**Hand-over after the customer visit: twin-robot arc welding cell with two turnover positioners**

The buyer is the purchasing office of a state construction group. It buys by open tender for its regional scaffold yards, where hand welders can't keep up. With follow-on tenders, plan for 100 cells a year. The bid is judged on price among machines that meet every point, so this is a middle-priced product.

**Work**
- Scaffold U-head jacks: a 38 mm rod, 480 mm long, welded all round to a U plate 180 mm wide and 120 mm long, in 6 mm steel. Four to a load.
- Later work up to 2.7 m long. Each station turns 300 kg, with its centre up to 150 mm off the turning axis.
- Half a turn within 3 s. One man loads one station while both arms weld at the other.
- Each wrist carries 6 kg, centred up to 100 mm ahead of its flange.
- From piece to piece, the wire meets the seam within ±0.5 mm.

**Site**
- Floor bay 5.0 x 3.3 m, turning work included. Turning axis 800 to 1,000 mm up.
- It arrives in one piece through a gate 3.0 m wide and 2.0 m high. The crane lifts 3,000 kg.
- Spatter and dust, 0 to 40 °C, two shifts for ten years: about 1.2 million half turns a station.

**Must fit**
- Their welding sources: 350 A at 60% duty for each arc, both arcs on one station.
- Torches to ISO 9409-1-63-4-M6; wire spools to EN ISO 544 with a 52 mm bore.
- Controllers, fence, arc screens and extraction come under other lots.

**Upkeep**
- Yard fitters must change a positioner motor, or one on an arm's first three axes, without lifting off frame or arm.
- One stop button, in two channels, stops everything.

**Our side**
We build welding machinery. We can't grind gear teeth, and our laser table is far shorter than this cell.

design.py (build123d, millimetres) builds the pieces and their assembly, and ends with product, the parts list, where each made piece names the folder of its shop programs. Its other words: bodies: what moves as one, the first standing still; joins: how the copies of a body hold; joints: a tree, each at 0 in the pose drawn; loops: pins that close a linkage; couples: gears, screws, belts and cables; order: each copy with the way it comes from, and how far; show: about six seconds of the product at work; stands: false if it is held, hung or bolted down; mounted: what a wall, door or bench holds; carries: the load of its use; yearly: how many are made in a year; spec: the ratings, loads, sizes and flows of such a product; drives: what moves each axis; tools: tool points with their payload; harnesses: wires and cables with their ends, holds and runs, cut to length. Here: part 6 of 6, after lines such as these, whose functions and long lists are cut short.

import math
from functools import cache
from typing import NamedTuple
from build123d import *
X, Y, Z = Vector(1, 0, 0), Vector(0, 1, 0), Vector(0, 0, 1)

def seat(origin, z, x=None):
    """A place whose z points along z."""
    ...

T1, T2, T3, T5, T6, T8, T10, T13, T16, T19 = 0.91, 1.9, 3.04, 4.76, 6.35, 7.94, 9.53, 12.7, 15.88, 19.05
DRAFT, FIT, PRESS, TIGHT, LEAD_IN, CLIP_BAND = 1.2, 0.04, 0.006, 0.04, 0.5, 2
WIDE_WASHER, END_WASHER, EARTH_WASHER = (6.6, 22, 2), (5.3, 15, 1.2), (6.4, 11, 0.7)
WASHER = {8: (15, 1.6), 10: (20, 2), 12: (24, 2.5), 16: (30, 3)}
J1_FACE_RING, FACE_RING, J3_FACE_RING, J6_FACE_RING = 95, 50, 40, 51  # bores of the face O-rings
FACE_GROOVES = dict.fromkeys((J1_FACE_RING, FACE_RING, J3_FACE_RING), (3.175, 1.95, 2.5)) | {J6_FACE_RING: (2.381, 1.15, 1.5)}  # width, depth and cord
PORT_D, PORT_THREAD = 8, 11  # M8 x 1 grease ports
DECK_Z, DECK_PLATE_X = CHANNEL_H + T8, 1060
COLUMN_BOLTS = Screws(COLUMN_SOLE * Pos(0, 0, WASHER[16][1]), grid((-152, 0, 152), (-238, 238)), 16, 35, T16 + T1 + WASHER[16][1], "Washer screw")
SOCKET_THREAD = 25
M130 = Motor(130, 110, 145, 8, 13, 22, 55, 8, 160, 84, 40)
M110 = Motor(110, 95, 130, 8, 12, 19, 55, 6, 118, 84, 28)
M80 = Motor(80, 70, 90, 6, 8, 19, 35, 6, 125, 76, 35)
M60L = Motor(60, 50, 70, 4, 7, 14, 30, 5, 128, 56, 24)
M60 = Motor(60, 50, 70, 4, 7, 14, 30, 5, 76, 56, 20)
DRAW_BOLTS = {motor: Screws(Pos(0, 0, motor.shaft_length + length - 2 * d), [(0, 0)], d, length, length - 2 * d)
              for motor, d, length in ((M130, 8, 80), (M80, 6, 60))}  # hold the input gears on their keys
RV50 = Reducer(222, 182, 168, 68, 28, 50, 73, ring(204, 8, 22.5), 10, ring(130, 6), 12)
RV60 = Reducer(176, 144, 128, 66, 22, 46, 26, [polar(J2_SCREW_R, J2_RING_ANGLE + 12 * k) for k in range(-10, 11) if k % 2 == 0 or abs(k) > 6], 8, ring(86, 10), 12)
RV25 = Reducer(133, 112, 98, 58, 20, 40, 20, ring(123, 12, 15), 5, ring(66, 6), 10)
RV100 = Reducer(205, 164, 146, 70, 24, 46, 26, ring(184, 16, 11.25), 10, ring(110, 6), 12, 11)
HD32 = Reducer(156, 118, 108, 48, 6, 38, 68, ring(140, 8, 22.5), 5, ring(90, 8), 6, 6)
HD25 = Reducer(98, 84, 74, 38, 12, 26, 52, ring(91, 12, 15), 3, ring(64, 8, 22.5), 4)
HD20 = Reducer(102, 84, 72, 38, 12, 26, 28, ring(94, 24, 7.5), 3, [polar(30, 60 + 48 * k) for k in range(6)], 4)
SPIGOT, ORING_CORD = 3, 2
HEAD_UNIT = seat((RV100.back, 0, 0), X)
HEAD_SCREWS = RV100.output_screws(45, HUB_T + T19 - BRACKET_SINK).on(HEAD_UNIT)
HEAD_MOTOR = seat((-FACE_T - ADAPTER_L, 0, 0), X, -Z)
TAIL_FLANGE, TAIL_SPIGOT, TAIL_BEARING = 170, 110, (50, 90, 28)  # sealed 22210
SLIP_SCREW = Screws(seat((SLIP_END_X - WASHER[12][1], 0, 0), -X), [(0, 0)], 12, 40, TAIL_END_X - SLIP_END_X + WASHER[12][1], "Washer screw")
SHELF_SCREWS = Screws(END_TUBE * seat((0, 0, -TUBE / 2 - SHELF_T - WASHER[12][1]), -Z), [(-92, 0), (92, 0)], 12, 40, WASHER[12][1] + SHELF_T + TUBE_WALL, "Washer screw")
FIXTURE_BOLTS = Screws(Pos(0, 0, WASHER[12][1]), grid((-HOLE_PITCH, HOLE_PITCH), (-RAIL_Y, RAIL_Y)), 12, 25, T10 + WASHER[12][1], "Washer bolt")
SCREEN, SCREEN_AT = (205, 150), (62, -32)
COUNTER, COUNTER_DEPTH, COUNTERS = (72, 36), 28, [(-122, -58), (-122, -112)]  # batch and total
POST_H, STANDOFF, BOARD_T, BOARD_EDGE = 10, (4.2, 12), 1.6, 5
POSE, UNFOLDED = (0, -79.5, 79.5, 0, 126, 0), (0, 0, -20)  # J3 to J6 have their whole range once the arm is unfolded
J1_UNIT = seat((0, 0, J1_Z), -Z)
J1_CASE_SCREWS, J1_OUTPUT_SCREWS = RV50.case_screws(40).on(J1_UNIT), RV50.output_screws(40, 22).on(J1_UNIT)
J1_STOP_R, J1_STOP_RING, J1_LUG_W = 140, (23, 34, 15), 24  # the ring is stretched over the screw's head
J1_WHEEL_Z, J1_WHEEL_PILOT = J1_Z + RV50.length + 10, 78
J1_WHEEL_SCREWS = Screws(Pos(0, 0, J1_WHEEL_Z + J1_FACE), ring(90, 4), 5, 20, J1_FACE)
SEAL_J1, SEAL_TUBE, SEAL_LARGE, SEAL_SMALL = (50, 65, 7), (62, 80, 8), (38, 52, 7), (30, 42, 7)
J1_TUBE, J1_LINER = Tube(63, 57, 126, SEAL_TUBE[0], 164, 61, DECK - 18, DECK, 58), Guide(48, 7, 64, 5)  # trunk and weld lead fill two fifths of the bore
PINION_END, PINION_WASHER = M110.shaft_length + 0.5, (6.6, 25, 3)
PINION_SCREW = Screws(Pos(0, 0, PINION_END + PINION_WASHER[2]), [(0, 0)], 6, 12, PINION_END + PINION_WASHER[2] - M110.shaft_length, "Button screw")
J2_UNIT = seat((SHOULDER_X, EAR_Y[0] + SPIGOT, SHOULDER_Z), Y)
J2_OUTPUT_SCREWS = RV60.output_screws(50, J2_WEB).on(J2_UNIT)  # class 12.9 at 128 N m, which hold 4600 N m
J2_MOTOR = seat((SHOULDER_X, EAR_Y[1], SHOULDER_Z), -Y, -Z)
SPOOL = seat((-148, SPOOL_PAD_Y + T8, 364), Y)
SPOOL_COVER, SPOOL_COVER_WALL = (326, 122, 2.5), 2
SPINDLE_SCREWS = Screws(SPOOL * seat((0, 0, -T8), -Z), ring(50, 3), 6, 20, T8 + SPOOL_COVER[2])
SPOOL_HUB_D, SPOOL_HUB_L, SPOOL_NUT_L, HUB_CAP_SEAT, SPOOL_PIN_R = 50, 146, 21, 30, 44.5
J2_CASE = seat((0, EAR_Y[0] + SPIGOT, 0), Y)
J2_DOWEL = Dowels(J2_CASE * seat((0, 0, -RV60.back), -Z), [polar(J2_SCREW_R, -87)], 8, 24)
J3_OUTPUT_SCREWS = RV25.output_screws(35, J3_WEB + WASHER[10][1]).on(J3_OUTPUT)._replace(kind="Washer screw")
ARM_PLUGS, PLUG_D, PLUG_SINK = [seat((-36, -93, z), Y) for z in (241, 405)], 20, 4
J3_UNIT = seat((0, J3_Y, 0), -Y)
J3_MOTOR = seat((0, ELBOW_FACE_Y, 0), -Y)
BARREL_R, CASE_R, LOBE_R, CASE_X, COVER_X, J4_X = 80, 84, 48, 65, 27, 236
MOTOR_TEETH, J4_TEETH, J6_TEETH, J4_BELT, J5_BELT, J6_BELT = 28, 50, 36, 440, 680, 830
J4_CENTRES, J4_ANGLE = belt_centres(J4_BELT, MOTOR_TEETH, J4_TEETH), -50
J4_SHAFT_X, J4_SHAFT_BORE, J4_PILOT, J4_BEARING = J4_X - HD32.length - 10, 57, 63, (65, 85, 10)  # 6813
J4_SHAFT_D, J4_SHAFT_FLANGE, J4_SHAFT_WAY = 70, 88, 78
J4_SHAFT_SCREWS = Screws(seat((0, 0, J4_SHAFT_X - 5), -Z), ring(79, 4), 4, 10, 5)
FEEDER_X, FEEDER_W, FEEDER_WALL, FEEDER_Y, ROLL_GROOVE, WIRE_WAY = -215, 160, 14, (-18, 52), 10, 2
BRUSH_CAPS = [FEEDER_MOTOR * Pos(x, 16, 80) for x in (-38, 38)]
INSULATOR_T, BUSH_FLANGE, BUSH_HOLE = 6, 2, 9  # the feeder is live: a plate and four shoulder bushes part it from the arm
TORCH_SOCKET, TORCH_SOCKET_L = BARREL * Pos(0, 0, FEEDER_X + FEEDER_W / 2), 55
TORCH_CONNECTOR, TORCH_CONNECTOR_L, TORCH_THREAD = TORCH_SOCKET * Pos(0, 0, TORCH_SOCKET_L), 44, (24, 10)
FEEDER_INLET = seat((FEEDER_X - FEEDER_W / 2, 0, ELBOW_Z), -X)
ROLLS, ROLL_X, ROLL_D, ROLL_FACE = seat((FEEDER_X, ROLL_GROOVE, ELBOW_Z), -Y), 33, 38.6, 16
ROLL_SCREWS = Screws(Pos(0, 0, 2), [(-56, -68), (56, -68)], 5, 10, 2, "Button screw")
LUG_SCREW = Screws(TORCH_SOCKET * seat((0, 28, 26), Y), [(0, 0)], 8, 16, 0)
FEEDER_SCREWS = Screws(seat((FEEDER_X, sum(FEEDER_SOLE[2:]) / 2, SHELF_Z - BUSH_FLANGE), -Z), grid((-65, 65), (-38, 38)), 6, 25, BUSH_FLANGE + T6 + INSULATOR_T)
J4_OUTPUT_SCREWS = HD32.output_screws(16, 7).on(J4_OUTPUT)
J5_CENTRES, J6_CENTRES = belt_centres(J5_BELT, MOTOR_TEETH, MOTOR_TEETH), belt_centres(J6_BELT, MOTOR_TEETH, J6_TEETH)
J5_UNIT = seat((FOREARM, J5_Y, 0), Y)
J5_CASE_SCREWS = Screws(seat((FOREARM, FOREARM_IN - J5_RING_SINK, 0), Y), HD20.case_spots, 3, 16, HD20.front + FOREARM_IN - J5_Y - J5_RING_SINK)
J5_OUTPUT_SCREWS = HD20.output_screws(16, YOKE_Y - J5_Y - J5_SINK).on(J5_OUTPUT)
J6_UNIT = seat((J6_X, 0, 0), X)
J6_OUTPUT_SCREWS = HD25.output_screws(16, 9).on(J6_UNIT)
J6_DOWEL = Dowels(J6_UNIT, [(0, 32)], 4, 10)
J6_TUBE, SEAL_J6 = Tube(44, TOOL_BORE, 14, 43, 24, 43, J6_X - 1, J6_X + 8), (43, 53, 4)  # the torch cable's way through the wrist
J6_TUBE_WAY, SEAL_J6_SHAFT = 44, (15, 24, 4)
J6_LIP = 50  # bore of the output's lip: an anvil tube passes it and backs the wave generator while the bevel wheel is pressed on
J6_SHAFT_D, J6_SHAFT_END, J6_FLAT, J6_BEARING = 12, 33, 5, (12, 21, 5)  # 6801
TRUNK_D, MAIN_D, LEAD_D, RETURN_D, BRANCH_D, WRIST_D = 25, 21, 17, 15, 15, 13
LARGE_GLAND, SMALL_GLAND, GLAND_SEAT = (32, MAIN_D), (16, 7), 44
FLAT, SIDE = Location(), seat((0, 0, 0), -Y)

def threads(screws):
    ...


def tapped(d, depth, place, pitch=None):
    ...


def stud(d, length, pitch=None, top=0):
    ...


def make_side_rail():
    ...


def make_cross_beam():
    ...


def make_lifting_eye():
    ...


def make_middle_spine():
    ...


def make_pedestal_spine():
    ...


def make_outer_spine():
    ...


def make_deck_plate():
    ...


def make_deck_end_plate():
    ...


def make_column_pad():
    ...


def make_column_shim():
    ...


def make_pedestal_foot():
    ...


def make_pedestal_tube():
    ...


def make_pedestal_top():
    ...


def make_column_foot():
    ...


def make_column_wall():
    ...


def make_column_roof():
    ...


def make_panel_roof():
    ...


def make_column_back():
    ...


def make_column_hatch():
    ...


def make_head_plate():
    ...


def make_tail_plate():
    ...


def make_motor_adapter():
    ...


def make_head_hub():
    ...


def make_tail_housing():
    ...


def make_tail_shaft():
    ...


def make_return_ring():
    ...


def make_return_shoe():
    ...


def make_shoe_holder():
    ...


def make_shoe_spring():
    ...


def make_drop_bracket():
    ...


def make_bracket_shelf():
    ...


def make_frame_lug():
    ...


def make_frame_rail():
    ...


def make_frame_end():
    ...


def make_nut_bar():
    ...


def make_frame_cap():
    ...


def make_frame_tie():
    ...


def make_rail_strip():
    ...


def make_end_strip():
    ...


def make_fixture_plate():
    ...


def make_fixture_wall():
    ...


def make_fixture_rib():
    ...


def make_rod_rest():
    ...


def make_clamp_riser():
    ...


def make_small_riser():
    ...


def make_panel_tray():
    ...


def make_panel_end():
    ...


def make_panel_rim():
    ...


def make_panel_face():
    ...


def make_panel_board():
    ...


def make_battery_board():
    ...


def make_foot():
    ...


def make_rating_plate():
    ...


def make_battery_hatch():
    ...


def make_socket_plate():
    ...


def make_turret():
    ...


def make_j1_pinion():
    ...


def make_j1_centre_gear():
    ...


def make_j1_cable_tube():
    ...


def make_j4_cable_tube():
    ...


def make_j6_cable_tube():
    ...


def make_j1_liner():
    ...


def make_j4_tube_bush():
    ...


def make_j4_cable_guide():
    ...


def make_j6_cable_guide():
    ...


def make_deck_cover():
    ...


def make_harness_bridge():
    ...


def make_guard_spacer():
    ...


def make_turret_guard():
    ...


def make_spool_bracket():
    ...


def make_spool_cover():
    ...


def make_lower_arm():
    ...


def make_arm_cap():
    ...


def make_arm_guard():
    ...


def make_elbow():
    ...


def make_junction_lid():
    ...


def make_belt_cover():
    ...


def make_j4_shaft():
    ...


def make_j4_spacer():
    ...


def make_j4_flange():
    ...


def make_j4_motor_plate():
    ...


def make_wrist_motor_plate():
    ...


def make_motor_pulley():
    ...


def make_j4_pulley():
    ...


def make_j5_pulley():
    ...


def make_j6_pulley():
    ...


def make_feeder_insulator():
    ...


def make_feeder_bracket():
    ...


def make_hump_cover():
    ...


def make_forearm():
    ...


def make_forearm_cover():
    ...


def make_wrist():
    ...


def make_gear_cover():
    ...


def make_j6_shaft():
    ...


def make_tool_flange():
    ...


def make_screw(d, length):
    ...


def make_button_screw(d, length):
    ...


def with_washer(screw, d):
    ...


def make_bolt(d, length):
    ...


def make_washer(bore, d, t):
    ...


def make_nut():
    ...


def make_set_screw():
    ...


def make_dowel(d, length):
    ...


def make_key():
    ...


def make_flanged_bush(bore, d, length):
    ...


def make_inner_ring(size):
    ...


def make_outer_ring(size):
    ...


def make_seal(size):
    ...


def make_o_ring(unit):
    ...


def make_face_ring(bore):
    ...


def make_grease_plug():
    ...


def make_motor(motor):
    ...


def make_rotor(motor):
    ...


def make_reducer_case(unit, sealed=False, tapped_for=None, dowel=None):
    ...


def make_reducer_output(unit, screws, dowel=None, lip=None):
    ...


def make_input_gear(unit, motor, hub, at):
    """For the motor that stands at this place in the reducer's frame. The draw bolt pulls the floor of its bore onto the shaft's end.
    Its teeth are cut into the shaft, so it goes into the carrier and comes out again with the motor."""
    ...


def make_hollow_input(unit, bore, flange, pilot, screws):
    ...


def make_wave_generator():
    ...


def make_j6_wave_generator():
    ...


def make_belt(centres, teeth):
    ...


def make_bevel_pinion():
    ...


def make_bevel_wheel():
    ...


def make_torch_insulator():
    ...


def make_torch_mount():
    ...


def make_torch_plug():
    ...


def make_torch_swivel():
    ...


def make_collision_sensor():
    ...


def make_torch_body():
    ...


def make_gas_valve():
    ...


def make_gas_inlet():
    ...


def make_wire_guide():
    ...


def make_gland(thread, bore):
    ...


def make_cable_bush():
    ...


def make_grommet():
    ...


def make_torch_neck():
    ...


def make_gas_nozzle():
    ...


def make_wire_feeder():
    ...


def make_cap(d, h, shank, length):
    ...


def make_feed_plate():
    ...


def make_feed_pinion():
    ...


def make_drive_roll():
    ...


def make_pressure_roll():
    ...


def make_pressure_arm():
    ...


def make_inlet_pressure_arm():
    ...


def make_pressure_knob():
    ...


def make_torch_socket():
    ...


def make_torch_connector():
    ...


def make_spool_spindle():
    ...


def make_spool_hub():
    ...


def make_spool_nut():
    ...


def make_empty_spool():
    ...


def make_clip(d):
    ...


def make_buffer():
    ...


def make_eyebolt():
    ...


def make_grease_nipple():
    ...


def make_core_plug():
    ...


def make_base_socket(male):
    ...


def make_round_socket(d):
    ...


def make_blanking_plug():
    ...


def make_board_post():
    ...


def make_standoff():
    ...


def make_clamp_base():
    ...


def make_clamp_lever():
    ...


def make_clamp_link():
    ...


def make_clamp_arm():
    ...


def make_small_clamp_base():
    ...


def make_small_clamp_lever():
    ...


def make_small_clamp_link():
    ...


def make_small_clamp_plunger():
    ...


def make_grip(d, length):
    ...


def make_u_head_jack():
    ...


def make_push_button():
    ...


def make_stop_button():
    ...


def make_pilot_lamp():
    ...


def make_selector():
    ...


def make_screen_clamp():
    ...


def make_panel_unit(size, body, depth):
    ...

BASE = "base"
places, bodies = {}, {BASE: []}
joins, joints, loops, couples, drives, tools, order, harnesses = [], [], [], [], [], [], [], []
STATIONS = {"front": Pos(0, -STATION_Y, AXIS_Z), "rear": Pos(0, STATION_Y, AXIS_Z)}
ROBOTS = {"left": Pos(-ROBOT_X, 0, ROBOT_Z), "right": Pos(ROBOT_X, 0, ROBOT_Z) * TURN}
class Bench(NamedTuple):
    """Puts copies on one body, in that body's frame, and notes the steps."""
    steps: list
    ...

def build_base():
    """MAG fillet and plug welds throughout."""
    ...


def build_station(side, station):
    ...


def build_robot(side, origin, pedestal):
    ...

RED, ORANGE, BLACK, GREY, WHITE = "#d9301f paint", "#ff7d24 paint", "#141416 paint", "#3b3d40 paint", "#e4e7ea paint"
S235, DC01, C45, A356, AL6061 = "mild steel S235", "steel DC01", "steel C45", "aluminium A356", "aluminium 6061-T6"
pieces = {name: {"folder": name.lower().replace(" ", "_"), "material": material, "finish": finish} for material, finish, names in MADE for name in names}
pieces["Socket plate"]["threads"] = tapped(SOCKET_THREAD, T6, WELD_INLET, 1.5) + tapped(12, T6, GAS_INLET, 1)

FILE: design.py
def buy(what, *parts, **more):
    """One bought unit; each part is (piece, finish, grams) and, if it has any, its threads."""
    for piece, finish, grams, *cut in parts:
        pieces[piece] = {"bought": what, "finish": finish, "grams": grams, **({"threads": cut[0]} if cut else {}), **more}


def carrier_threads(unit, screws):
    return threads(unit.output_screws(screws.length, screws.grip))


J1_SLEEVE_SCREWS, J4_WAVE_SCREWS = J1_WHEEL_SCREWS.on(J1_UNIT.inverse()), J4_SHAFT_SCREWS.on(Pos(0, 0, -J4_X))
J5_RING_SCREWS = J5_CASE_SCREWS.on(J5_UNIT.inverse())
for size, rating, grams in (("2 kW", "130 flange 9.55 N m 2000 rpm, 3000 at most", 9500), ("1.5 kW", "110 flange 4.8 N m 3000 rpm", 5600),
                            ("750 W", "80 flange 2.39 N m 3000 rpm, 5000 at most", 3300), ("400 W", "60 flange 1.27 N m 3000 rpm, 6000 at most", 1700),
                            ("200 W", "60 flange 0.64 N m 3000 rpm, 6000 at most", 1100)):
    buy(f"AC servo motor {size} 200 V, {rating}, with 24 V brake and multi-turn absolute encoder", (f"Motor {size}", BLACK, 0.75 * grams), (f"Rotor {size}", "steel", 0.25 * grams))
pieces["Rotor 1.5 kW"]["threads"] = threads(PINION_SCREW)
pieces["Rotor 2 kW"]["threads"], pieces["Rotor 750 W"]["threads"] = threads(DRAW_BOLTS[M130]), threads(DRAW_BOLTS[M80])
buy("cycloidal reducer, 205 mm case, 153:1, 1000 N m, with main bearings", ("Turn reducer case", "steel", 4100),
    ("Turn reducer carrier", "blackened steel", 9100, carrier_threads(RV100, HEAD_SCREWS)), ("Turn input gear", "steel", 600))
buy("hollow cycloidal reducer, 222 mm case, 32.54:1, 490 N m, with main bearings", ("J1 reducer case", "steel", 5000),
    ("J1 reducer carrier", "steel", 8600, carrier_threads(RV50, J1_OUTPUT_SCREWS)), ("J1 input gear", "steel", 800, threads(J1_SLEEVE_SCREWS)))
buy("cycloidal reducer, 176 mm case, 102.17:1, 600 N m, with main bearings", ("J2 reducer case", ORANGE, 3100),
    ("J2 reducer carrier", "steel", 5200, carrier_threads(RV60, J2_OUTPUT_SCREWS)), ("J2 input gear", "steel", 600))
buy("cycloidal reducer, 133 mm case, 107.66:1, 245 N m, with main bearings", ("J3 reducer case", ORANGE, 1400),
    ("J3 reducer carrier", "steel", 2400, carrier_threads(RV25, J3_OUTPUT_SCREWS)), ("J3 input gear", "steel", 250))
buy("large-bore strain wave reducer, 156 mm case, 50:1, 76 N m, with crossed roller bearing", ("J4 reducer case", ORANGE, 1700),
    ("J4 reducer output", "steel", 1200, carrier_threads(HD32, J4_OUTPUT_SCREWS)), ("J4 wave generator", "steel", 550, threads(J4_WAVE_SCREWS)))
buy("hollow strain wave reducer, 102 mm case, 50:1, 25 N m, with crossed roller bearing", ("Wrist reducer case", ORANGE, 550, threads(J5_RING_SCREWS)),
    ("Wrist reducer output", "steel", 450, carrier_threads(HD20, J5_OUTPUT_SCREWS)), ("Wrist wave generator", "steel", 160))
buy("large-bore strain wave reducer, 98 mm case, 30:1, 24 N m, with sealed crossed roller bearing", ("J6 reducer case", "steel", 550),
    ("J6 reducer output", "steel", 380, carrier_threads(HD25, J6_OUTPUT_SCREWS)), ("J6 wave generator", "steel", 260))
buy("Zerol bevel gear module 1.5, 36 teeth, hardened and ground, D bore 12", ("Bevel pinion", "steel", 120))
buy("Zerol bevel gear module 1.5, 48 teeth, hardened and ground, D bore 52", ("Bevel wheel", "steel", 380))
buy("parallel key DIN 6885 A 4 x 4 x 10", ("Key 4x4x10", "steel", 1.2))
buy("insulating shoulder bush for M6, glass-filled", ("Insulating bush", "black plastic", 0.7), material="PA6")
buy("polyurethane buffer ring 23 x 34 x 15, 90 Shore A", ("J1 stop ring", "black rubber", 8), material="rubber PU")
for k, length in ((4, J4_BELT), (5, J5_BELT), (6, J6_BELT)):
    buy(f"toothed belt HTD {length}-5M-9", (f"J{k} belt", "black rubber", round(length / 28)), material="rubber CR")
buy("spherical roller bearing BS2-2210-2RS, 50 x 90 x 28, sealed", ("Bearing 22210 inner", "steel", 250), ("Bearing 22210 outer", "steel", 350))
buy("thin ball bearing 6813-2RS, 65 x 85 x 10", ("Bearing 6813 inner", "steel", 54), ("Bearing 6813 outer", "steel", 74))
buy("sealed ball bearing 61801-2RS, 12 x 21 x 5", ("Bearing 6801 inner", "steel", 2), ("Bearing 6801 outer", "steel", 4))
for bore, d, width in (SEAL_J1, SEAL_TUBE, SEAL_LARGE, SEAL_SMALL, SEAL_J6, SEAL_J6_SHAFT):
    buy(f"rotary shaft seal {bore} x {d} x {width}", (f"Oil seal {bore}", "black rubber", round(width * (d ** 2 - bore ** 2) / 700)), material="rubber NBR")
for bore, (*_, cord) in FACE_GROOVES.items():
    buy(f"O-ring {bore} x {cord}, NBR 70", (f"Face O ring {bore}", "black rubber", 1), material="rubber NBR")
buy("taper screw plug DIN 906 M8 x 1", ("Grease plug", "blackened steel", 2, stud(PORT_D, 8, 1)))
for name, unit in (("J1", RV50), ("J2", RV60), ("J3", RV25), ("J6", HD25), ("Turn", RV100)):
    buy(f"O-ring {unit.pilot - 4} x {ORING_CORD}, NBR 70", (f"{name} O ring", "black rubber", 2), material="rubber NBR")
buy("air-cooled MAG robot torch 350 A for hollow wrists, with insulating flange, rotary cable connector and collision sensor", ("Torch insulator", "#c4ccd2 plastic", 55),
    ("Torch mount", "aluminium", 250), ("Torch swivel", "blackened steel", 400), ("Collision sensor", "aluminium", 220), ("Torch body", "aluminium", 580),
    ("Torch plug", "brass", 80), ("Torch neck", BLACK, 250), ("Gas nozzle", "copper", 120))
buy("four-roll robot wire feeder for 1.2 mm steel, with gear motor 24 V 80 W",
    ("Wire feeder", "aluminium", 3800, threads(FEEDER_SCREWS) + threads(ROLL_SCREWS.on(ROLLS)) + tapped(16, FEEDER_WALL, TORCH_SOCKET) + tapped(12, FEEDER_WALL, FEEDER_INLET)
     + [thread for at in BRUSH_CAPS for thread in tapped(16, 10, at, 1)]),
    ("Feed plate", "dark grey paint", 260), ("Feed pinion", "steel", 60), ("Drive roll", "steel", 110), ("Pressure roll", "steel", 110),
    ("Pressure arm", "aluminium", 35), ("Inlet pressure arm", "aluminium", 35), ("Pressure knob", "black plastic", 35))
buy("brush cap of the feeder, M16 x 1", ("Brush cap", "black plastic", 6, stud(16, 8, 1)))
buy("central torch socket 400 A with M16 stem", ("Torch socket", "brass", 300, stud(16, FEEDER_WALL) + stud(*TORCH_THREAD, 1.5, TORCH_SOCKET_L + TORCH_THREAD[1])
                                                   + threads(LUG_SCREW.on(TORCH_SOCKET.inverse()))))
buy("central connector of the torch cable, with union nut and boot", ("Torch connector", "black plastic", 70, tapped(TORCH_THREAD[0], TORCH_THREAD[1] + 3, seat((0, 0, 0), -Z), 1.5)))
buy("shielding gas solenoid valve 24 V 6 W, push-in ports 6 mm", ("Gas valve", "black plastic", 160))
buy("bulkhead push-in fitting 6 mm, M12 x 1", ("Gas inlet", "nickel", 20, stud(12, 10, 1)))
buy("insulated wire conduit coupling, M12", ("Wire guide", "black plastic", 15, stud(12, T8)))
for kind, (thread, bore) in (("split cable gland", LARGE_GLAND), ("cable gland", SMALL_GLAND)):
    buy(f"{kind} M{thread} x 1.5 for {bore} mm", (f"Gland {thread}", "nickel", 2 * thread, stud(thread, 7, 1.5)))

buy("wire spool hub with spring drag brake", ("Spool spindle", "blackened steel", 600, threads(SPINDLE_SCREWS.on((SPOOL * Pos(0, 0, SPOOL_COVER[2])).inverse()))),
    ("Spool hub", "black plastic", 255, stud(SPOOL_HUB_D, SPOOL_NUT_L + 6, 3, SPOOL_HUB_L)))
buy("star nut of the spool hub, M50 x 3", ("Spool nut", "black plastic", 45, tapped(SPOOL_HUB_D, SPOOL_NUT_L, Pos(0, 0, SPOOL_NUT_L), 3)))
buy("push-in cap of the spool hub, 40 mm", ("Spool hub cap", "aluminium", 20))
buy("vertical toggle clamp 340 kg with U bar", ("Toggle clamp base", "zinc steel", 280), ("Toggle clamp lever", "zinc steel", 165), ("Toggle clamp link", "zinc steel", 50),
    ("Toggle clamp arm", "zinc steel", 265), ("Toggle clamp grip", "#a3192d plastic", 35))
buy("push-pull toggle clamp 136 kg with ball tip", ("Small clamp base", "zinc steel", 125), ("Small clamp lever", "zinc steel", 45), ("Small clamp link", "zinc steel", 18),
    ("Small clamp plunger", "zinc steel", 60), ("Small clamp grip", "#c8202f plastic", 5))
for d in (TRUNK_D, MAIN_D, LEAD_D, RETURN_D, BRANCH_D, WRIST_D):
    buy(f"cushioned steel P-clip {d} mm", (f"Cable clip {d}", "zinc steel", d))
buy("rubber buffer 25 x 15 with M6 stud", ("Buffer", "black rubber", 15, stud(6, 10)))
buy("eyebolt DIN 580 M10", ("Eyebolt", "zinc steel", 110, stud(10, 17)))
buy("grease nipple DIN 71412 A M6", ("Grease nipple", "zinc steel", 3, stud(6, 5)))
buy("screw plug M20 x 1.5", ("Core plug", "black plastic", 3, stud(PLUG_D, 6, 1.5)), material="PA6")
buy("heavy-duty bulkhead socket size 10B, coded pin insert, 42 poles + PE, 250 V 10 A", ("Base socket", "aluminium", 160))
buy("heavy-duty EMC bulkhead socket size 10B, coded female insert, 42 poles + PE, 50 V 5 A", ("Signal socket", "aluminium", 160))
for piece, size, grams in (("Round socket", "M23 power, 6 poles", 70), ("Encoder socket", "M17, 7 poles", 50), ("Panel socket", "M23 signal, 17 poles", 70)):
    buy(f"round panel socket {size}, M25 mounting thread", (piece, "nickel", grams, stud(SOCKET_THREAD, 8, 1.5)))
buy("insulated weld cable panel socket 70-95 mm2 400 A", ("Weld socket", "black plastic", 120, stud(SOCKET_THREAD, 8, 1.5)))
buy("nylon cable bush M25 x 1.5", ("Cable bush", "black plastic", 3, stud(SOCKET_THREAD, 8, 1.5)))
buy("split rubber grommet, 11 mm bore, for a 16 mm hole", ("Grommet", "black rubber", 1), material="rubber EPDM")
buy("blanking plug M25 x 1.5", ("Blanking plug", "black plastic", 6, stud(SOCKET_THREAD, 8, 1.5)))
buy("hexagon board spacer 10 mm, M3 male and female", ("Board post", "brass", 2, stud(3, 6) + tapped(3, POST_H - 2, Pos(0, 0, POST_H))))
for colour, finish in (("Green", "#9fd3c0 plastic"), ("White", "#eadde0 plastic"), ("Red", "#c01822 plastic")):
    buy(f"{colour.lower()} push button 22 mm, 24 V 3 A, with its clamp nut", (f"{colour} button", finish, 35))
buy("emergency stop button 22 mm, two NC contacts, 24 V 3 A, with its clamp nut", ("Stop button", "#d8202c plastic", 60))
buy("selector switch 22 mm, 24 V 3 A, with its clamp nut", ("Selector switch", "black plastic", 40))
buy("7 inch touch screen 24 V 7 W, RS-485, with its clamp frame", ("Touch screen", "#4a4a4c plastic", 600), ("Screen clamp", "black plastic", 30))
buy("LCD piece counter 72 x 36, 24 V input, with panel clip", ("Piece counter", "#2c2c2e plastic", 70))
buy("white LED pilot lamp 12 mm, 24 V 0.4 W, with its clamp nut", ("Pilot lamp", "#f2f2f2 plastic", 8))
buy("empty wire spool 270 x 100", ("Empty spool", "black plastic", 700), material="PS", prop=True)
buy("scaffold U-head jack 38 x 480, the work", ("U head jack", "#4d4744 paint", 3600), material=S235, prop=True)
buy("wide washer DIN 440 R 6.6", ("Wide washer", "zinc steel", 5))
buy("hardened shaft end washer 6.6 x 25 x 3, 40 HRC", ("Pinion washer", "blackened steel", 11))
buy("wide washer DIN 9021 5.3", ("End washer", "zinc steel", 1.5))
buy("serrated earthing lock washer DIN 6798 A 6.4", ("Earth washer", "zinc steel", 0.4))
for screws in (COLUMN_BOLTS, J3_OUTPUT_SCREWS, SLIP_SCREW, SHELF_SCREWS, FIXTURE_BOLTS):
    size, head = f"M{screws.d}x{screws.length}", "socket screw" if screws.kind == "Washer screw" else "hexagon bolt"
    buy(f"{head} {size} class 10.9 with captive hardened washer", (f"{screws.kind} {size}", "blackened steel", {10: 33, 12: 42, 16: 99}[screws.d], stud(screws.d, screws.length)))
pieces["Nut M16"] = {"bought": "ISO7040 M16", "finish": "blackened steel"}
pieces["Washer M16"] = {"bought": "ISO7089 M16", "finish": "zinc steel"}
pieces["Standoff"] = {"bought": "STANDOFF M3x12"}
pieces["Set screw M4x4"] = {"bought": "ISO4026 M4x4"}

build_base()
for name, station in STATIONS.items():
    build_station(name, station)
for k, (name, origin) in enumerate(ROBOTS.items(), 1):
    build_robot(name, origin, f"Pedestal top-{k}")
Bench(order, BASE, FLAT).via((0, -600, 0)).fit("Empty spool", Pos(-1454, -1015, DECK_Z), travel=100, rests=["Deck plate-1"])  # in over the lifting eye

for kind, standard in (("Screw", "ISO4762"), ("Button screw", "ISO7380")):
    pieces |= {name: {"bought": name.replace(kind, standard), "finish": "blackened steel"} for name in places if name.startswith(kind + " M")}
pieces |= {name: {"bought": name.replace("Dowel", "ISO2338")} for name in places if name.startswith("Dowel")}


def copies(piece, shape):
    return [place * shape for place in places[piece]]


if __name__ == "__main__":
    assembly = Compound(children=[
        *copies("Side rail", make_side_rail()),  # Side rail
        *copies("Cross beam", make_cross_beam()),  # Cross beam
        *copies("Middle spine", make_middle_spine()),  # Middle spine
        *copies("Pedestal spine", make_pedestal_spine()),  # Pedestal spine
        *copies("Outer spine", make_outer_spine()),  # Outer spine
        *copies("Lifting eye", make_lifting_eye()),  # Lifting eye
        *copies("Deck plate", make_deck_plate()),  # Deck plate
        *copies("Deck end plate", make_deck_end_plate()),  # Deck end plate
        *copies("Column pad", make_column_pad()),  # Column pad
        *copies("Pedestal foot", make_pedestal_foot()),  # Pedestal foot
        *copies("Pedestal tube", make_pedestal_tube()),  # Pedestal tube
        *copies("Pedestal top", make_pedestal_top()),  # Pedestal top
        *copies("Column foot", make_column_foot()),  # Column foot
        *copies("Head plate", make_head_plate()),  # Head plate
        *copies("Column wall", make_column_wall()),  # Column wall
        *copies("Panel roof", make_panel_roof()),  # Panel roof
        *copies("Column back", make_column_back()),  # Column back
        *copies("Column shim", make_column_shim()),  # Column shim
        *copies("Motor adapter", make_motor_adapter()),  # Motor adapter
        *copies("Head hub", make_head_hub()),  # Head hub
        *copies("Drop bracket", make_drop_bracket()),  # Drop bracket
        *copies("Bracket shelf", make_bracket_shelf()),  # Bracket shelf
        *copies("Tail plate", make_tail_plate()),  # Tail plate
        *copies("Column roof", make_column_roof()),  # Column roof
        *copies("Tail housing", make_tail_housing()),  # Tail housing
        *copies("Tail shaft", make_tail_shaft()),  # Tail shaft
        *copies("Return ring", make_return_ring()),  # Return ring
        *copies("Shoe holder", make_shoe_holder()),  # Shoe holder
        *copies("Shoe spring", make_shoe_spring()),  # Shoe spring
        *copies("Return shoe", make_return_shoe()),  # Return shoe
        *copies("Frame rail", make_frame_rail()),  # Frame rail
        *copies("Frame end", make_frame_end()),  # Frame end
        *copies("Nut bar", make_nut_bar()),  # Nut bar
        *copies("Frame tie", make_frame_tie()),  # Frame tie
        *copies("Rail strip", make_rail_strip()),  # Rail strip
        *copies("End strip", make_end_strip()),  # End strip
        *copies("Frame cap", make_frame_cap()),  # Frame cap
        *copies("Frame lug", make_frame_lug()),  # Frame lug
        *copies("Fixture plate", make_fixture_plate()),  # Fixture plate
        *copies("Fixture wall", make_fixture_wall()),  # Fixture wall
        *copies("Fixture rib", make_fixture_rib()),  # Fixture rib
        *copies("Rod rest", make_rod_rest()),  # Rod rest
        *copies("Clamp riser", make_clamp_riser()),  # Clamp riser
        *copies("Small riser", make_small_riser()),  # Small riser
        *copies("Panel tray", make_panel_tray()),  # Panel tray
        *copies("Panel end", make_panel_end()),  # Panel end
        *copies("Panel rim", make_panel_rim()),  # Panel rim
        *copies("Panel board", make_panel_board()),  # Panel board
        *copies("Panel face", make_panel_face()),  # Panel face
        *copies("Column hatch", make_column_hatch()),  # Column hatch
        *copies("Turret", make_turret()),  # Turret
        *copies("J1 cable tube", make_j1_cable_tube()),  # J1 cable tube
        *copies("J1 liner", make_j1_liner()),  # J1 liner
        *copies("J1 centre gear", make_j1_centre_gear()),  # J1 centre gear
        *copies("Foot", make_foot()),  # Foot
        *copies("Rating plate", make_rating_plate()),  # Rating plate
        *copies("J1 pinion", make_j1_pinion()),  # J1 pinion
        *copies("Deck cover", make_deck_cover()),  # Deck cover
        *copies("Harness bridge", make_harness_bridge()),  # Harness bridge
        *copies("Lower arm", make_lower_arm()),  # Lower arm
        *copies("Elbow", make_elbow()),  # Elbow
        *copies("J4 shaft", make_j4_shaft()),  # J4 shaft
        *copies("J4 spacer", make_j4_spacer()),  # J4 spacer
        *copies("J4 motor plate", make_j4_motor_plate()),  # J4 motor plate
        *copies("Motor pulley", make_motor_pulley()),  # Motor pulley
        *copies("J4 pulley", make_j4_pulley()),  # J4 pulley
        *copies("Belt cover", make_belt_cover()),  # Belt cover
        *copies("Arm cap", make_arm_cap()),  # Arm cap
        *copies("J4 flange", make_j4_flange()),  # J4 flange
        *copies("J4 cable tube", make_j4_cable_tube()),  # J4 cable tube
        *copies("J4 tube bush", make_j4_tube_bush()),  # J4 tube bush
        *copies("J4 cable guide", make_j4_cable_guide()),  # J4 cable guide
        *copies("Forearm", make_forearm()),  # Forearm
        *copies("Wrist", make_wrist()),  # Wrist
        *copies("J6 shaft", make_j6_shaft()),  # J6 shaft
        *copies("Gear cover", make_gear_cover()),  # Gear cover
        *copies("Tool flange", make_tool_flange()),  # Tool flange
        *copies("J6 cable tube", make_j6_cable_tube()),  # J6 cable tube
        *copies("J6 cable guide", make_j6_cable_guide()),  # J6 cable guide
        *copies("Feeder bracket", make_feeder_bracket()),  # Feeder bracket
        *copies("Feeder insulator", make_feeder_insulator()),  # Feeder insulator
        *copies("Socket plate", make_socket_plate()),  # Socket plate
        *copies("Guard spacer", make_guard_spacer()),  # Guard spacer
        *copies("Turret guard", make_turret_guard()),  # Turret guard
        *copies("Arm guard", make_arm_guard()),  # Arm guard
        *copies("Junction lid", make_junction_lid()),  # Junction lid
        *copies("Wrist motor plate", make_wrist_motor_plate()),  # Wrist motor plate
        *copies("J5 pulley", make_j5_pulley()),  # J5 pulley
        *copies("J6 pulley", make_j6_pulley()),  # J6 pulley
        *copies("Hump cover", make_hump_cover()),  # Hump cover
        *copies("Battery hatch", make_battery_hatch()),  # Battery hatch
        *copies("Battery board", make_battery_board()),  # Battery board
        *copies("Forearm cover", make_forearm_cover()),  # Forearm cover
        *copies("Spool bracket", make_spool_bracket()),  # Spool bracket
        *copies("Spool cover", make_spool_cover()),  # Spool cover
        *copies("Turn reducer case", make_reducer_case(RV100, sealed=True)),  # Turn reducer case
        *copies("Turn reducer carrier", make_reducer_output(RV100, HEAD_SCREWS)),  # Turn reducer carrier
        *copies("Turn input gear", make_input_gear(RV100, M130, SEAL_LARGE[0], HEAD_UNIT.inverse() * HEAD_MOTOR)),  # Turn input gear
        *copies("Turn O ring", make_o_ring(RV100)),  # Turn O ring
        *copies("Oil seal 38", make_seal(SEAL_LARGE)),  # Oil seal 38
        *copies("Grease plug", make_grease_plug()),  # Grease plug
        *copies("Motor 2 kW", make_motor(M130)),  # Motor 2 kW
        *copies("Rotor 2 kW", make_rotor(M130)),  # Rotor 2 kW
        *copies("Earth washer", make_washer(*EARTH_WASHER)),  # Earth washer
        *copies("Face O ring 50", make_face_ring(FACE_RING)),  # Face O ring 50
        *copies("Bearing 22210 inner", make_inner_ring(TAIL_BEARING)),  # Bearing 22210 inner
        *copies("Bearing 22210 outer", make_outer_ring(TAIL_BEARING)),  # Bearing 22210 outer
        *copies("Wide washer", make_washer(*WIDE_WASHER)),  # Wide washer
        *copies("Cable clip 15", make_clip(15)),  # Cable clip 15
        *copies("Weld socket", make_round_socket(23)),  # Weld socket
        *copies("Blanking plug", make_blanking_plug()),  # Blanking plug
        *copies("U head jack", make_u_head_jack()),  # U head jack
        *copies("Toggle clamp base", make_clamp_base()),  # Toggle clamp base
        *copies("Toggle clamp lever", make_clamp_lever()),  # Toggle clamp lever
        *copies("Toggle clamp link", make_clamp_link()),  # Toggle clamp link
        *copies("Toggle clamp arm", make_clamp_arm()),  # Toggle clamp arm
        *copies("Toggle clamp grip", make_grip(25, 86)),  # Toggle clamp grip
        *copies("Small clamp base", make_small_clamp_base()),  # Small clamp base
        *copies("Small clamp lever", make_small_clamp_lever()),  # Small clamp lever
        *copies("Small clamp link", make_small_clamp_link()),  # Small clamp link
        *copies("Small clamp plunger", make_small_clamp_plunger()),  # Small clamp plunger
        *copies("Small clamp grip", make_grip(13, 38)),  # Small clamp grip
        *copies("Round socket", make_round_socket(23)),  # Round socket
        *copies("Encoder socket", make_round_socket(17)),  # Encoder socket
        *copies("Panel socket", make_round_socket(23)),  # Panel socket
        *copies("Standoff", make_standoff()),  # Standoff
        *copies("Gland 16", make_gland(*SMALL_GLAND)),  # Gland 16
        *copies("Green button", make_push_button()),  # Green button
        *copies("White button", make_push_button()),  # White button
        *copies("Red button", make_push_button()),  # Red button
        *copies("Stop button", make_stop_button()),  # Stop button
        *copies("Selector switch", make_selector()),  # Selector switch
        *copies("Piece counter", make_panel_unit(COUNTER, (4, 3), COUNTER_DEPTH)),  # Piece counter
        *copies("Pilot lamp", make_pilot_lamp()),  # Pilot lamp
        *copies("Touch screen", make_panel_unit(SCREEN, (12, 12), 34)),  # Touch screen
        *copies("Screen clamp", make_screen_clamp()),  # Screen clamp
        *copies("J1 reducer case", make_reducer_case(RV50, sealed=True)),  # J1 reducer case
        *copies("J1 reducer carrier", make_reducer_output(RV50, J1_OUTPUT_SCREWS)),  # J1 reducer carrier
        *copies("J1 input gear", make_hollow_input(RV50, J1_TUBE.d + 2, 102, J1_WHEEL_PILOT, J1_SLEEVE_SCREWS)),  # J1 input gear
        *copies("J1 O ring", make_o_ring(RV50)),  # J1 O ring
        *copies("Oil seal 62", make_seal(SEAL_TUBE)),  # Oil seal 62
        *copies("Face O ring 95", make_face_ring(J1_FACE_RING)),  # Face O ring 95
        *copies("J1 stop ring", make_washer(*J1_STOP_RING)),  # J1 stop ring
        *copies("Cable clip 21", make_clip(21)),  # Cable clip 21
        *copies("Cable clip 17", make_clip(17)),  # Cable clip 17
        *copies("Oil seal 50", make_seal(SEAL_J1)),  # Oil seal 50
        *copies("Motor 1.5 kW", make_motor(M110)),  # Motor 1.5 kW
        *copies("Rotor 1.5 kW", make_rotor(M110)),  # Rotor 1.5 kW
        *copies("Pinion washer", make_washer(*PINION_WASHER)),  # Pinion washer
        *copies("Buffer", make_buffer()),  # Buffer
        *copies("Eyebolt", make_eyebolt()),  # Eyebolt
        *copies("Grease nipple", make_grease_nipple()),  # Grease nipple
        *copies("Cable clip 13", make_clip(13)),  # Cable clip 13
        *copies("Core plug", make_core_plug()),  # Core plug
        *copies("J2 reducer case", make_reducer_case(RV60, sealed=True, dowel=J2_DOWEL.on(J2_CASE.inverse()))),  # J2 reducer case
        *copies("J2 reducer carrier", make_reducer_output(RV60, J2_OUTPUT_SCREWS)),  # J2 reducer carrier
        *copies("J2 input gear", make_input_gear(RV60, M130, SEAL_LARGE[0], J2_UNIT.inverse() * J2_MOTOR)),  # J2 input gear
        *copies("J2 O ring", make_o_ring(RV60)),  # J2 O ring
        *copies("Cable bush", make_cable_bush()),  # Cable bush
        *copies("Gland 32", make_gland(*LARGE_GLAND)),  # Gland 32
        *copies("Oil seal 30", make_seal(SEAL_SMALL)),  # Oil seal 30
        *copies("J3 reducer case", make_reducer_case(RV25, sealed=True)),  # J3 reducer case
        *copies("J3 reducer carrier", make_reducer_output(RV25, J3_OUTPUT_SCREWS)),  # J3 reducer carrier
        *copies("J3 input gear", make_input_gear(RV25, M80, SEAL_SMALL[0], J3_UNIT.inverse() * J3_MOTOR)),  # J3 input gear
        *copies("J3 O ring", make_o_ring(RV25)),  # J3 O ring
        *copies("J4 reducer case", make_reducer_case(HD32)),  # J4 reducer case
        *copies("J4 reducer output", make_reducer_output(HD32, J4_OUTPUT_SCREWS)),  # J4 reducer output
        *copies("J4 wave generator", make_hollow_input(HD32, J4_SHAFT_BORE, J4_SHAFT_FLANGE, J4_PILOT, J4_WAVE_SCREWS)),  # J4 wave generator
        *copies("Bearing 6813 inner", make_inner_ring(J4_BEARING)),  # Bearing 6813 inner
        *copies("Bearing 6813 outer", make_outer_ring(J4_BEARING)),  # Bearing 6813 outer
        *copies("Motor 400 W", make_motor(M60L)),  # Motor 400 W
        *copies("Rotor 400 W", make_rotor(M60L)),  # Rotor 400 W
        *copies("J4 belt", make_belt(J4_CENTRES, J4_TEETH)),  # J4 belt
        *copies("Key 4x4x10", make_key()),  # Key 4x4x10
        *copies("Motor 750 W", make_motor(M80)),  # Motor 750 W
        *copies("Rotor 750 W", make_rotor(M80)),  # Rotor 750 W
        *copies("Face O ring 40", make_face_ring(J3_FACE_RING)),  # Face O ring 40
        *copies("Cable clip 25", make_clip(25)),  # Cable clip 25
        *copies("Wrist reducer case", make_reducer_case(HD20, tapped_for=J5_RING_SCREWS)),  # Wrist reducer case
        *copies("Wrist reducer output", make_reducer_output(HD20, J5_OUTPUT_SCREWS)),  # Wrist reducer output
        *copies("Wrist wave generator", make_wave_generator()),  # Wrist wave generator
        *copies("Bearing 6801 inner", make_inner_ring(J6_BEARING)),  # Bearing 6801 inner
        *copies("Bearing 6801 outer", make_outer_ring(J6_BEARING)),  # Bearing 6801 outer
        *copies("Bevel pinion", make_bevel_pinion()),  # Bevel pinion
        *copies("End washer", make_washer(*END_WASHER)),  # End washer
        *copies("J6 reducer case", make_reducer_case(HD25, sealed=True)),  # J6 reducer case
        *copies("J6 O ring", make_o_ring(HD25)),  # J6 O ring
        *copies("Face O ring 51", make_face_ring(J6_FACE_RING)),  # Face O ring 51
        *copies("Oil seal 15", make_seal(SEAL_J6_SHAFT)),  # Oil seal 15

        *copies("J6 reducer output", make_reducer_output(HD25, J6_OUTPUT_SCREWS, J6_DOWEL.on(J6_UNIT.inverse()), J6_LIP)),  # J6 reducer output
        *copies("J6 wave generator", make_j6_wave_generator()),  # J6 wave generator
        *copies("Bevel wheel", make_bevel_wheel()),  # Bevel wheel
        *copies("Oil seal 43", make_seal(SEAL_J6)),  # Oil seal 43
        *copies("Torch swivel", make_torch_swivel()),  # Torch swivel
        *copies("Torch plug", make_torch_plug()),  # Torch plug
        *copies("Torch insulator", make_torch_insulator()),  # Torch insulator
        *copies("Torch mount", make_torch_mount()),  # Torch mount
        *copies("Collision sensor", make_collision_sensor()),  # Collision sensor
        *copies("Torch body", make_torch_body()),  # Torch body
        *copies("Torch neck", make_torch_neck()),  # Torch neck
        *copies("Gas nozzle", make_gas_nozzle()),  # Gas nozzle
        *copies("Wire feeder", make_wire_feeder()),  # Wire feeder
        *copies("Brush cap", make_cap(26, 16, 16, 8)),  # Brush cap
        *copies("Insulating bush", make_flanged_bush(6.2, BUSH_HOLE - 0.2, T6 + 1.5)),  # Insulating bush
        *copies("Feed plate", make_feed_plate()),  # Feed plate
        *copies("Feed pinion", make_feed_pinion()),  # Feed pinion
        *copies("Drive roll", make_drive_roll()),  # Drive roll
        *copies("Pressure roll", make_pressure_roll()),  # Pressure roll
        *copies("Pressure arm", make_pressure_arm()),  # Pressure arm
        *copies("Inlet pressure arm", make_inlet_pressure_arm()),  # Inlet pressure arm
        *copies("Pressure knob", make_pressure_knob()),  # Pressure knob
        *copies("Torch socket", make_torch_socket()),  # Torch socket
        *copies("Torch connector", make_torch_connector()),  # Torch connector
        *copies("Gas valve", make_gas_valve()),  # Gas valve
        *copies("Base socket", make_base_socket(male=True)),  # Base socket
        *copies("Signal socket", make_base_socket(male=False)),  # Signal socket
        *copies("Gas inlet", make_gas_inlet()),  # Gas inlet
        *copies("Motor 200 W", make_motor(M60)),  # Motor 200 W
        *copies("Rotor 200 W", make_rotor(M60)),  # Rotor 200 W
        *copies("J5 belt", make_belt(J5_CENTRES, MOTOR_TEETH)),  # J5 belt
        *copies("J6 belt", make_belt(J6_CENTRES, J6_TEETH)),  # J6 belt
        *copies("Grommet", make_grommet()),  # Grommet
        *copies("Board post", make_board_post()),  # Board post
        *copies("Wire guide", make_wire_guide()),  # Wire guide
        *copies("Spool spindle", make_spool_spindle()),  # Spool spindle
        *copies("Spool hub", make_spool_hub()),  # Spool hub
        *copies("Spool hub cap", make_cap(40, 4, HUB_CAP_SEAT + TIGHT, 5)),  # Spool hub cap
        *copies("Spool nut", make_spool_nut()),  # Spool nut
        *copies("Empty spool", make_empty_spool()),  # Empty spool
        *copies("Washer screw M16x35", with_washer(make_screw(16, 35), 16)),  # Washer screw M16x35
        *copies("Screw M10x35", make_screw(10, 35)),  # Screw M10x35
        *copies("Screw M8x25", make_screw(8, 25)),  # Screw M8x25
        *copies("Screw M6x12", make_screw(6, 12)),  # Screw M6x12
        *copies("Screw M12x45", make_screw(12, 45)),  # Screw M12x45
        *copies("Screw M12x40", make_screw(12, 40)),  # Screw M12x40
        *copies("Screw M6x60", make_screw(6, 60)),  # Screw M6x60
        *copies("Screw M8x12", make_screw(8, 12)),  # Screw M8x12
        *copies("Button screw M5x12", make_button_screw(5, 12)),  # Button screw M5x12
        *copies("Screw M12x25", make_screw(12, 25)),  # Screw M12x25
        *copies("Screw M16x50", make_screw(16, 50)),  # Screw M16x50
        *copies("Screw M16x65", make_screw(16, 65)),  # Screw M16x65
        *copies("Washer M16", make_washer(17, *WASHER[16])),  # Washer M16
        *copies("Nut M16", make_nut()),  # Nut M16
        *copies("Washer bolt M12x25", with_washer(make_bolt(12, 25), 12)),  # Washer bolt M12x25
        *copies("Button screw M5x10", make_button_screw(5, 10)),  # Button screw M5x10
        *copies("Button screw M5x8", make_button_screw(5, 8)),  # Button screw M5x8
        *copies("Screw M3x6", make_screw(3, 6)),  # Screw M3x6
        *copies("Screw M5x20", make_screw(5, 20)),  # Screw M5x20
        *copies("Screw M10x40", make_screw(10, 40)),  # Screw M10x40
        *copies("Button screw M6x8", make_button_screw(6, 8)),  # Button screw M6x8
        *copies("Button screw M6x12", make_button_screw(6, 12)),  # Button screw M6x12
        *copies("Screw M6x16", make_screw(6, 16)),  # Screw M6x16
        *copies("Screw M12x50", make_screw(12, 50)),  # Screw M12x50
        *copies("Screw M5x30", make_screw(5, 30)),  # Screw M5x30
        *copies("Screw M4x10", make_screw(4, 10)),  # Screw M4x10
        *copies("Screw M5x35", make_screw(5, 35)),  # Screw M5x35
        *copies("Screw M5x16", make_screw(5, 16)),  # Screw M5x16
        *copies("Screw M4x12", make_screw(4, 12)),  # Screw M4x12
        *copies("Set screw M4x4", make_set_screw()),  # Set screw M4x4
        *copies("Screw M4x40", make_screw(4, 40)),  # Screw M4x40
        *copies("Screw M6x20", make_screw(6, 20)),  # Screw M6x20
        *copies("Washer screw M10x35", with_washer(make_screw(10, 35), 10)),  # Washer screw M10x35
        *copies("Screw M3x20", make_screw(3, 20)),  # Screw M3x20
        *copies("Screw M3x16", make_screw(3, 16)),  # Screw M3x16
        *copies("Screw M3x12", make_screw(3, 12)),  # Screw M3x12
        *copies("Screw M4x16", make_screw(4, 16)),  # Screw M4x16
        *copies("Screw M4x8", make_screw(4, 8)),  # Screw M4x8
        *copies("Screw M8x20", make_screw(8, 20)),  # Screw M8x20
        *copies("Button screw M5x16", make_button_screw(5, 16)),  # Button screw M5x16
        *copies("Button screw M6x40", make_button_screw(6, 40)),  # Button screw M6x40
        *copies("Screw M4x30", make_screw(4, 30)),  # Screw M4x30
        *copies("Dowel 10x30", make_dowel(10, 30)),  # Dowel 10x30
        *copies("Screw M10x25", make_screw(10, 25)),  # Screw M10x25
        *copies("Screw M8x80", make_screw(8, 80)),  # Screw M8x80
        *copies("Washer screw M12x40", with_washer(make_screw(12, 40), 12)),  # Washer screw M12x40
        *copies("Screw M16x25", make_screw(16, 25)),  # Screw M16x25
        *copies("Dowel 8x24", make_dowel(8, 24)),  # Dowel 8x24
        *copies("Dowel 6x16", make_dowel(6, 16)),  # Dowel 6x16
        *copies("Dowel 4x10", make_dowel(4, 10)),  # Dowel 4x10
        *copies("Dowel 6x12", make_dowel(6, 12)),  # Dowel 6x12
        *copies("Screw M6x25", make_screw(6, 25)),  # Screw M6x25
        *copies("Screw M8x16", make_screw(8, 16)),  # Screw M8x16
        *copies("Dowel 12x30", make_dowel(12, 30)),  # Dowel 12x30
    ])

LIFTED, SWUNG = (0, -79.5, 55, 0, 126, 0), (-70, -50, 30, 0, 100, 90)
PROGRAM = [(LIFTED, 0, 0, 0.3), (SWUNG, -10, 40, 0.6), ((-116, -3, 37, -4, 17, 120), -20, 85, 0.6),
           ((-114.7, 12.3, 35, -4, 6.5, 125.7), -20, 110, 0.35), ((-116.5, 15.7, 25.3, 20, 28.9, 136.8), -20, 150, 0.6), ((-118.6, 15.7, 28.5, 44, 31.1, 141.8), -20, 190, 0.6),
           ((-125, 4, 28, 44, 47, 151), -20, 215, 0.35), ((-81, -8, 38, -24, 34, 179), -20, 250, 0.5),
           ((-84.2, 6.9, 38.4, -24, 19.2, 184.5), -20, 275, 0.35), ((-84.9, 7.5, 35.2, 0, 23.7, 187.1), -20, 320, 0.6), ((-85, 6.4, 39.8, 24, 15.2, 189.5), -20, 360, 0.6),
           ((-87, -9, 41, 24, 28, 196), -20, 360, 0.35), (SWUNG, -10, 360, 0.6), (LIFTED, 0, 360, 0.6), (POSE, 0, 360, 0.3)]
WELDS = (4, 5, 9, 10)
SHOW = [{"move": {"front turn": front, "rear turn": rear, **{f"{side} wire feed": 180 * sum(weld <= row for weld in WELDS) for side in ROBOTS},
                  **{f"{side} J{k + 1}": round((angle - POSE[k]) * (-1 if side == "right" and k in (0, 3, 5) else 1), 1) for side in ROBOTS for k, angle in enumerate(angles)}},
         "seconds": seconds} for row, (angles, front, rear, seconds) in enumerate(PROGRAM)]

product = {
    "name": "Twin-robot arc welding cell with two turnover positioners",
    "yearly": 100,
    "pieces": pieces,
    "bodies": bodies,
    "joins": joins,
    "joints": joints,
    "loops": loops,
    "couples": couples,
    "drives": drives,
    "tools": tools,
    "harnesses": harnesses,
    "order": order,
    "show": SHOW,
    "stands": False,
    "mounted": ["Side rail-1", "Side rail-2"],  # by the four floor anchors
    "carries": [{"on": [f"Rail strip-{k}", f"Rail strip-{k + 1}"], "newtons": 3000} for k in (1, 3)],
    "spec": {"grams": 2650000},  # an estimate: two arms of 180 kg with their welding gear, two positioners and the base
}
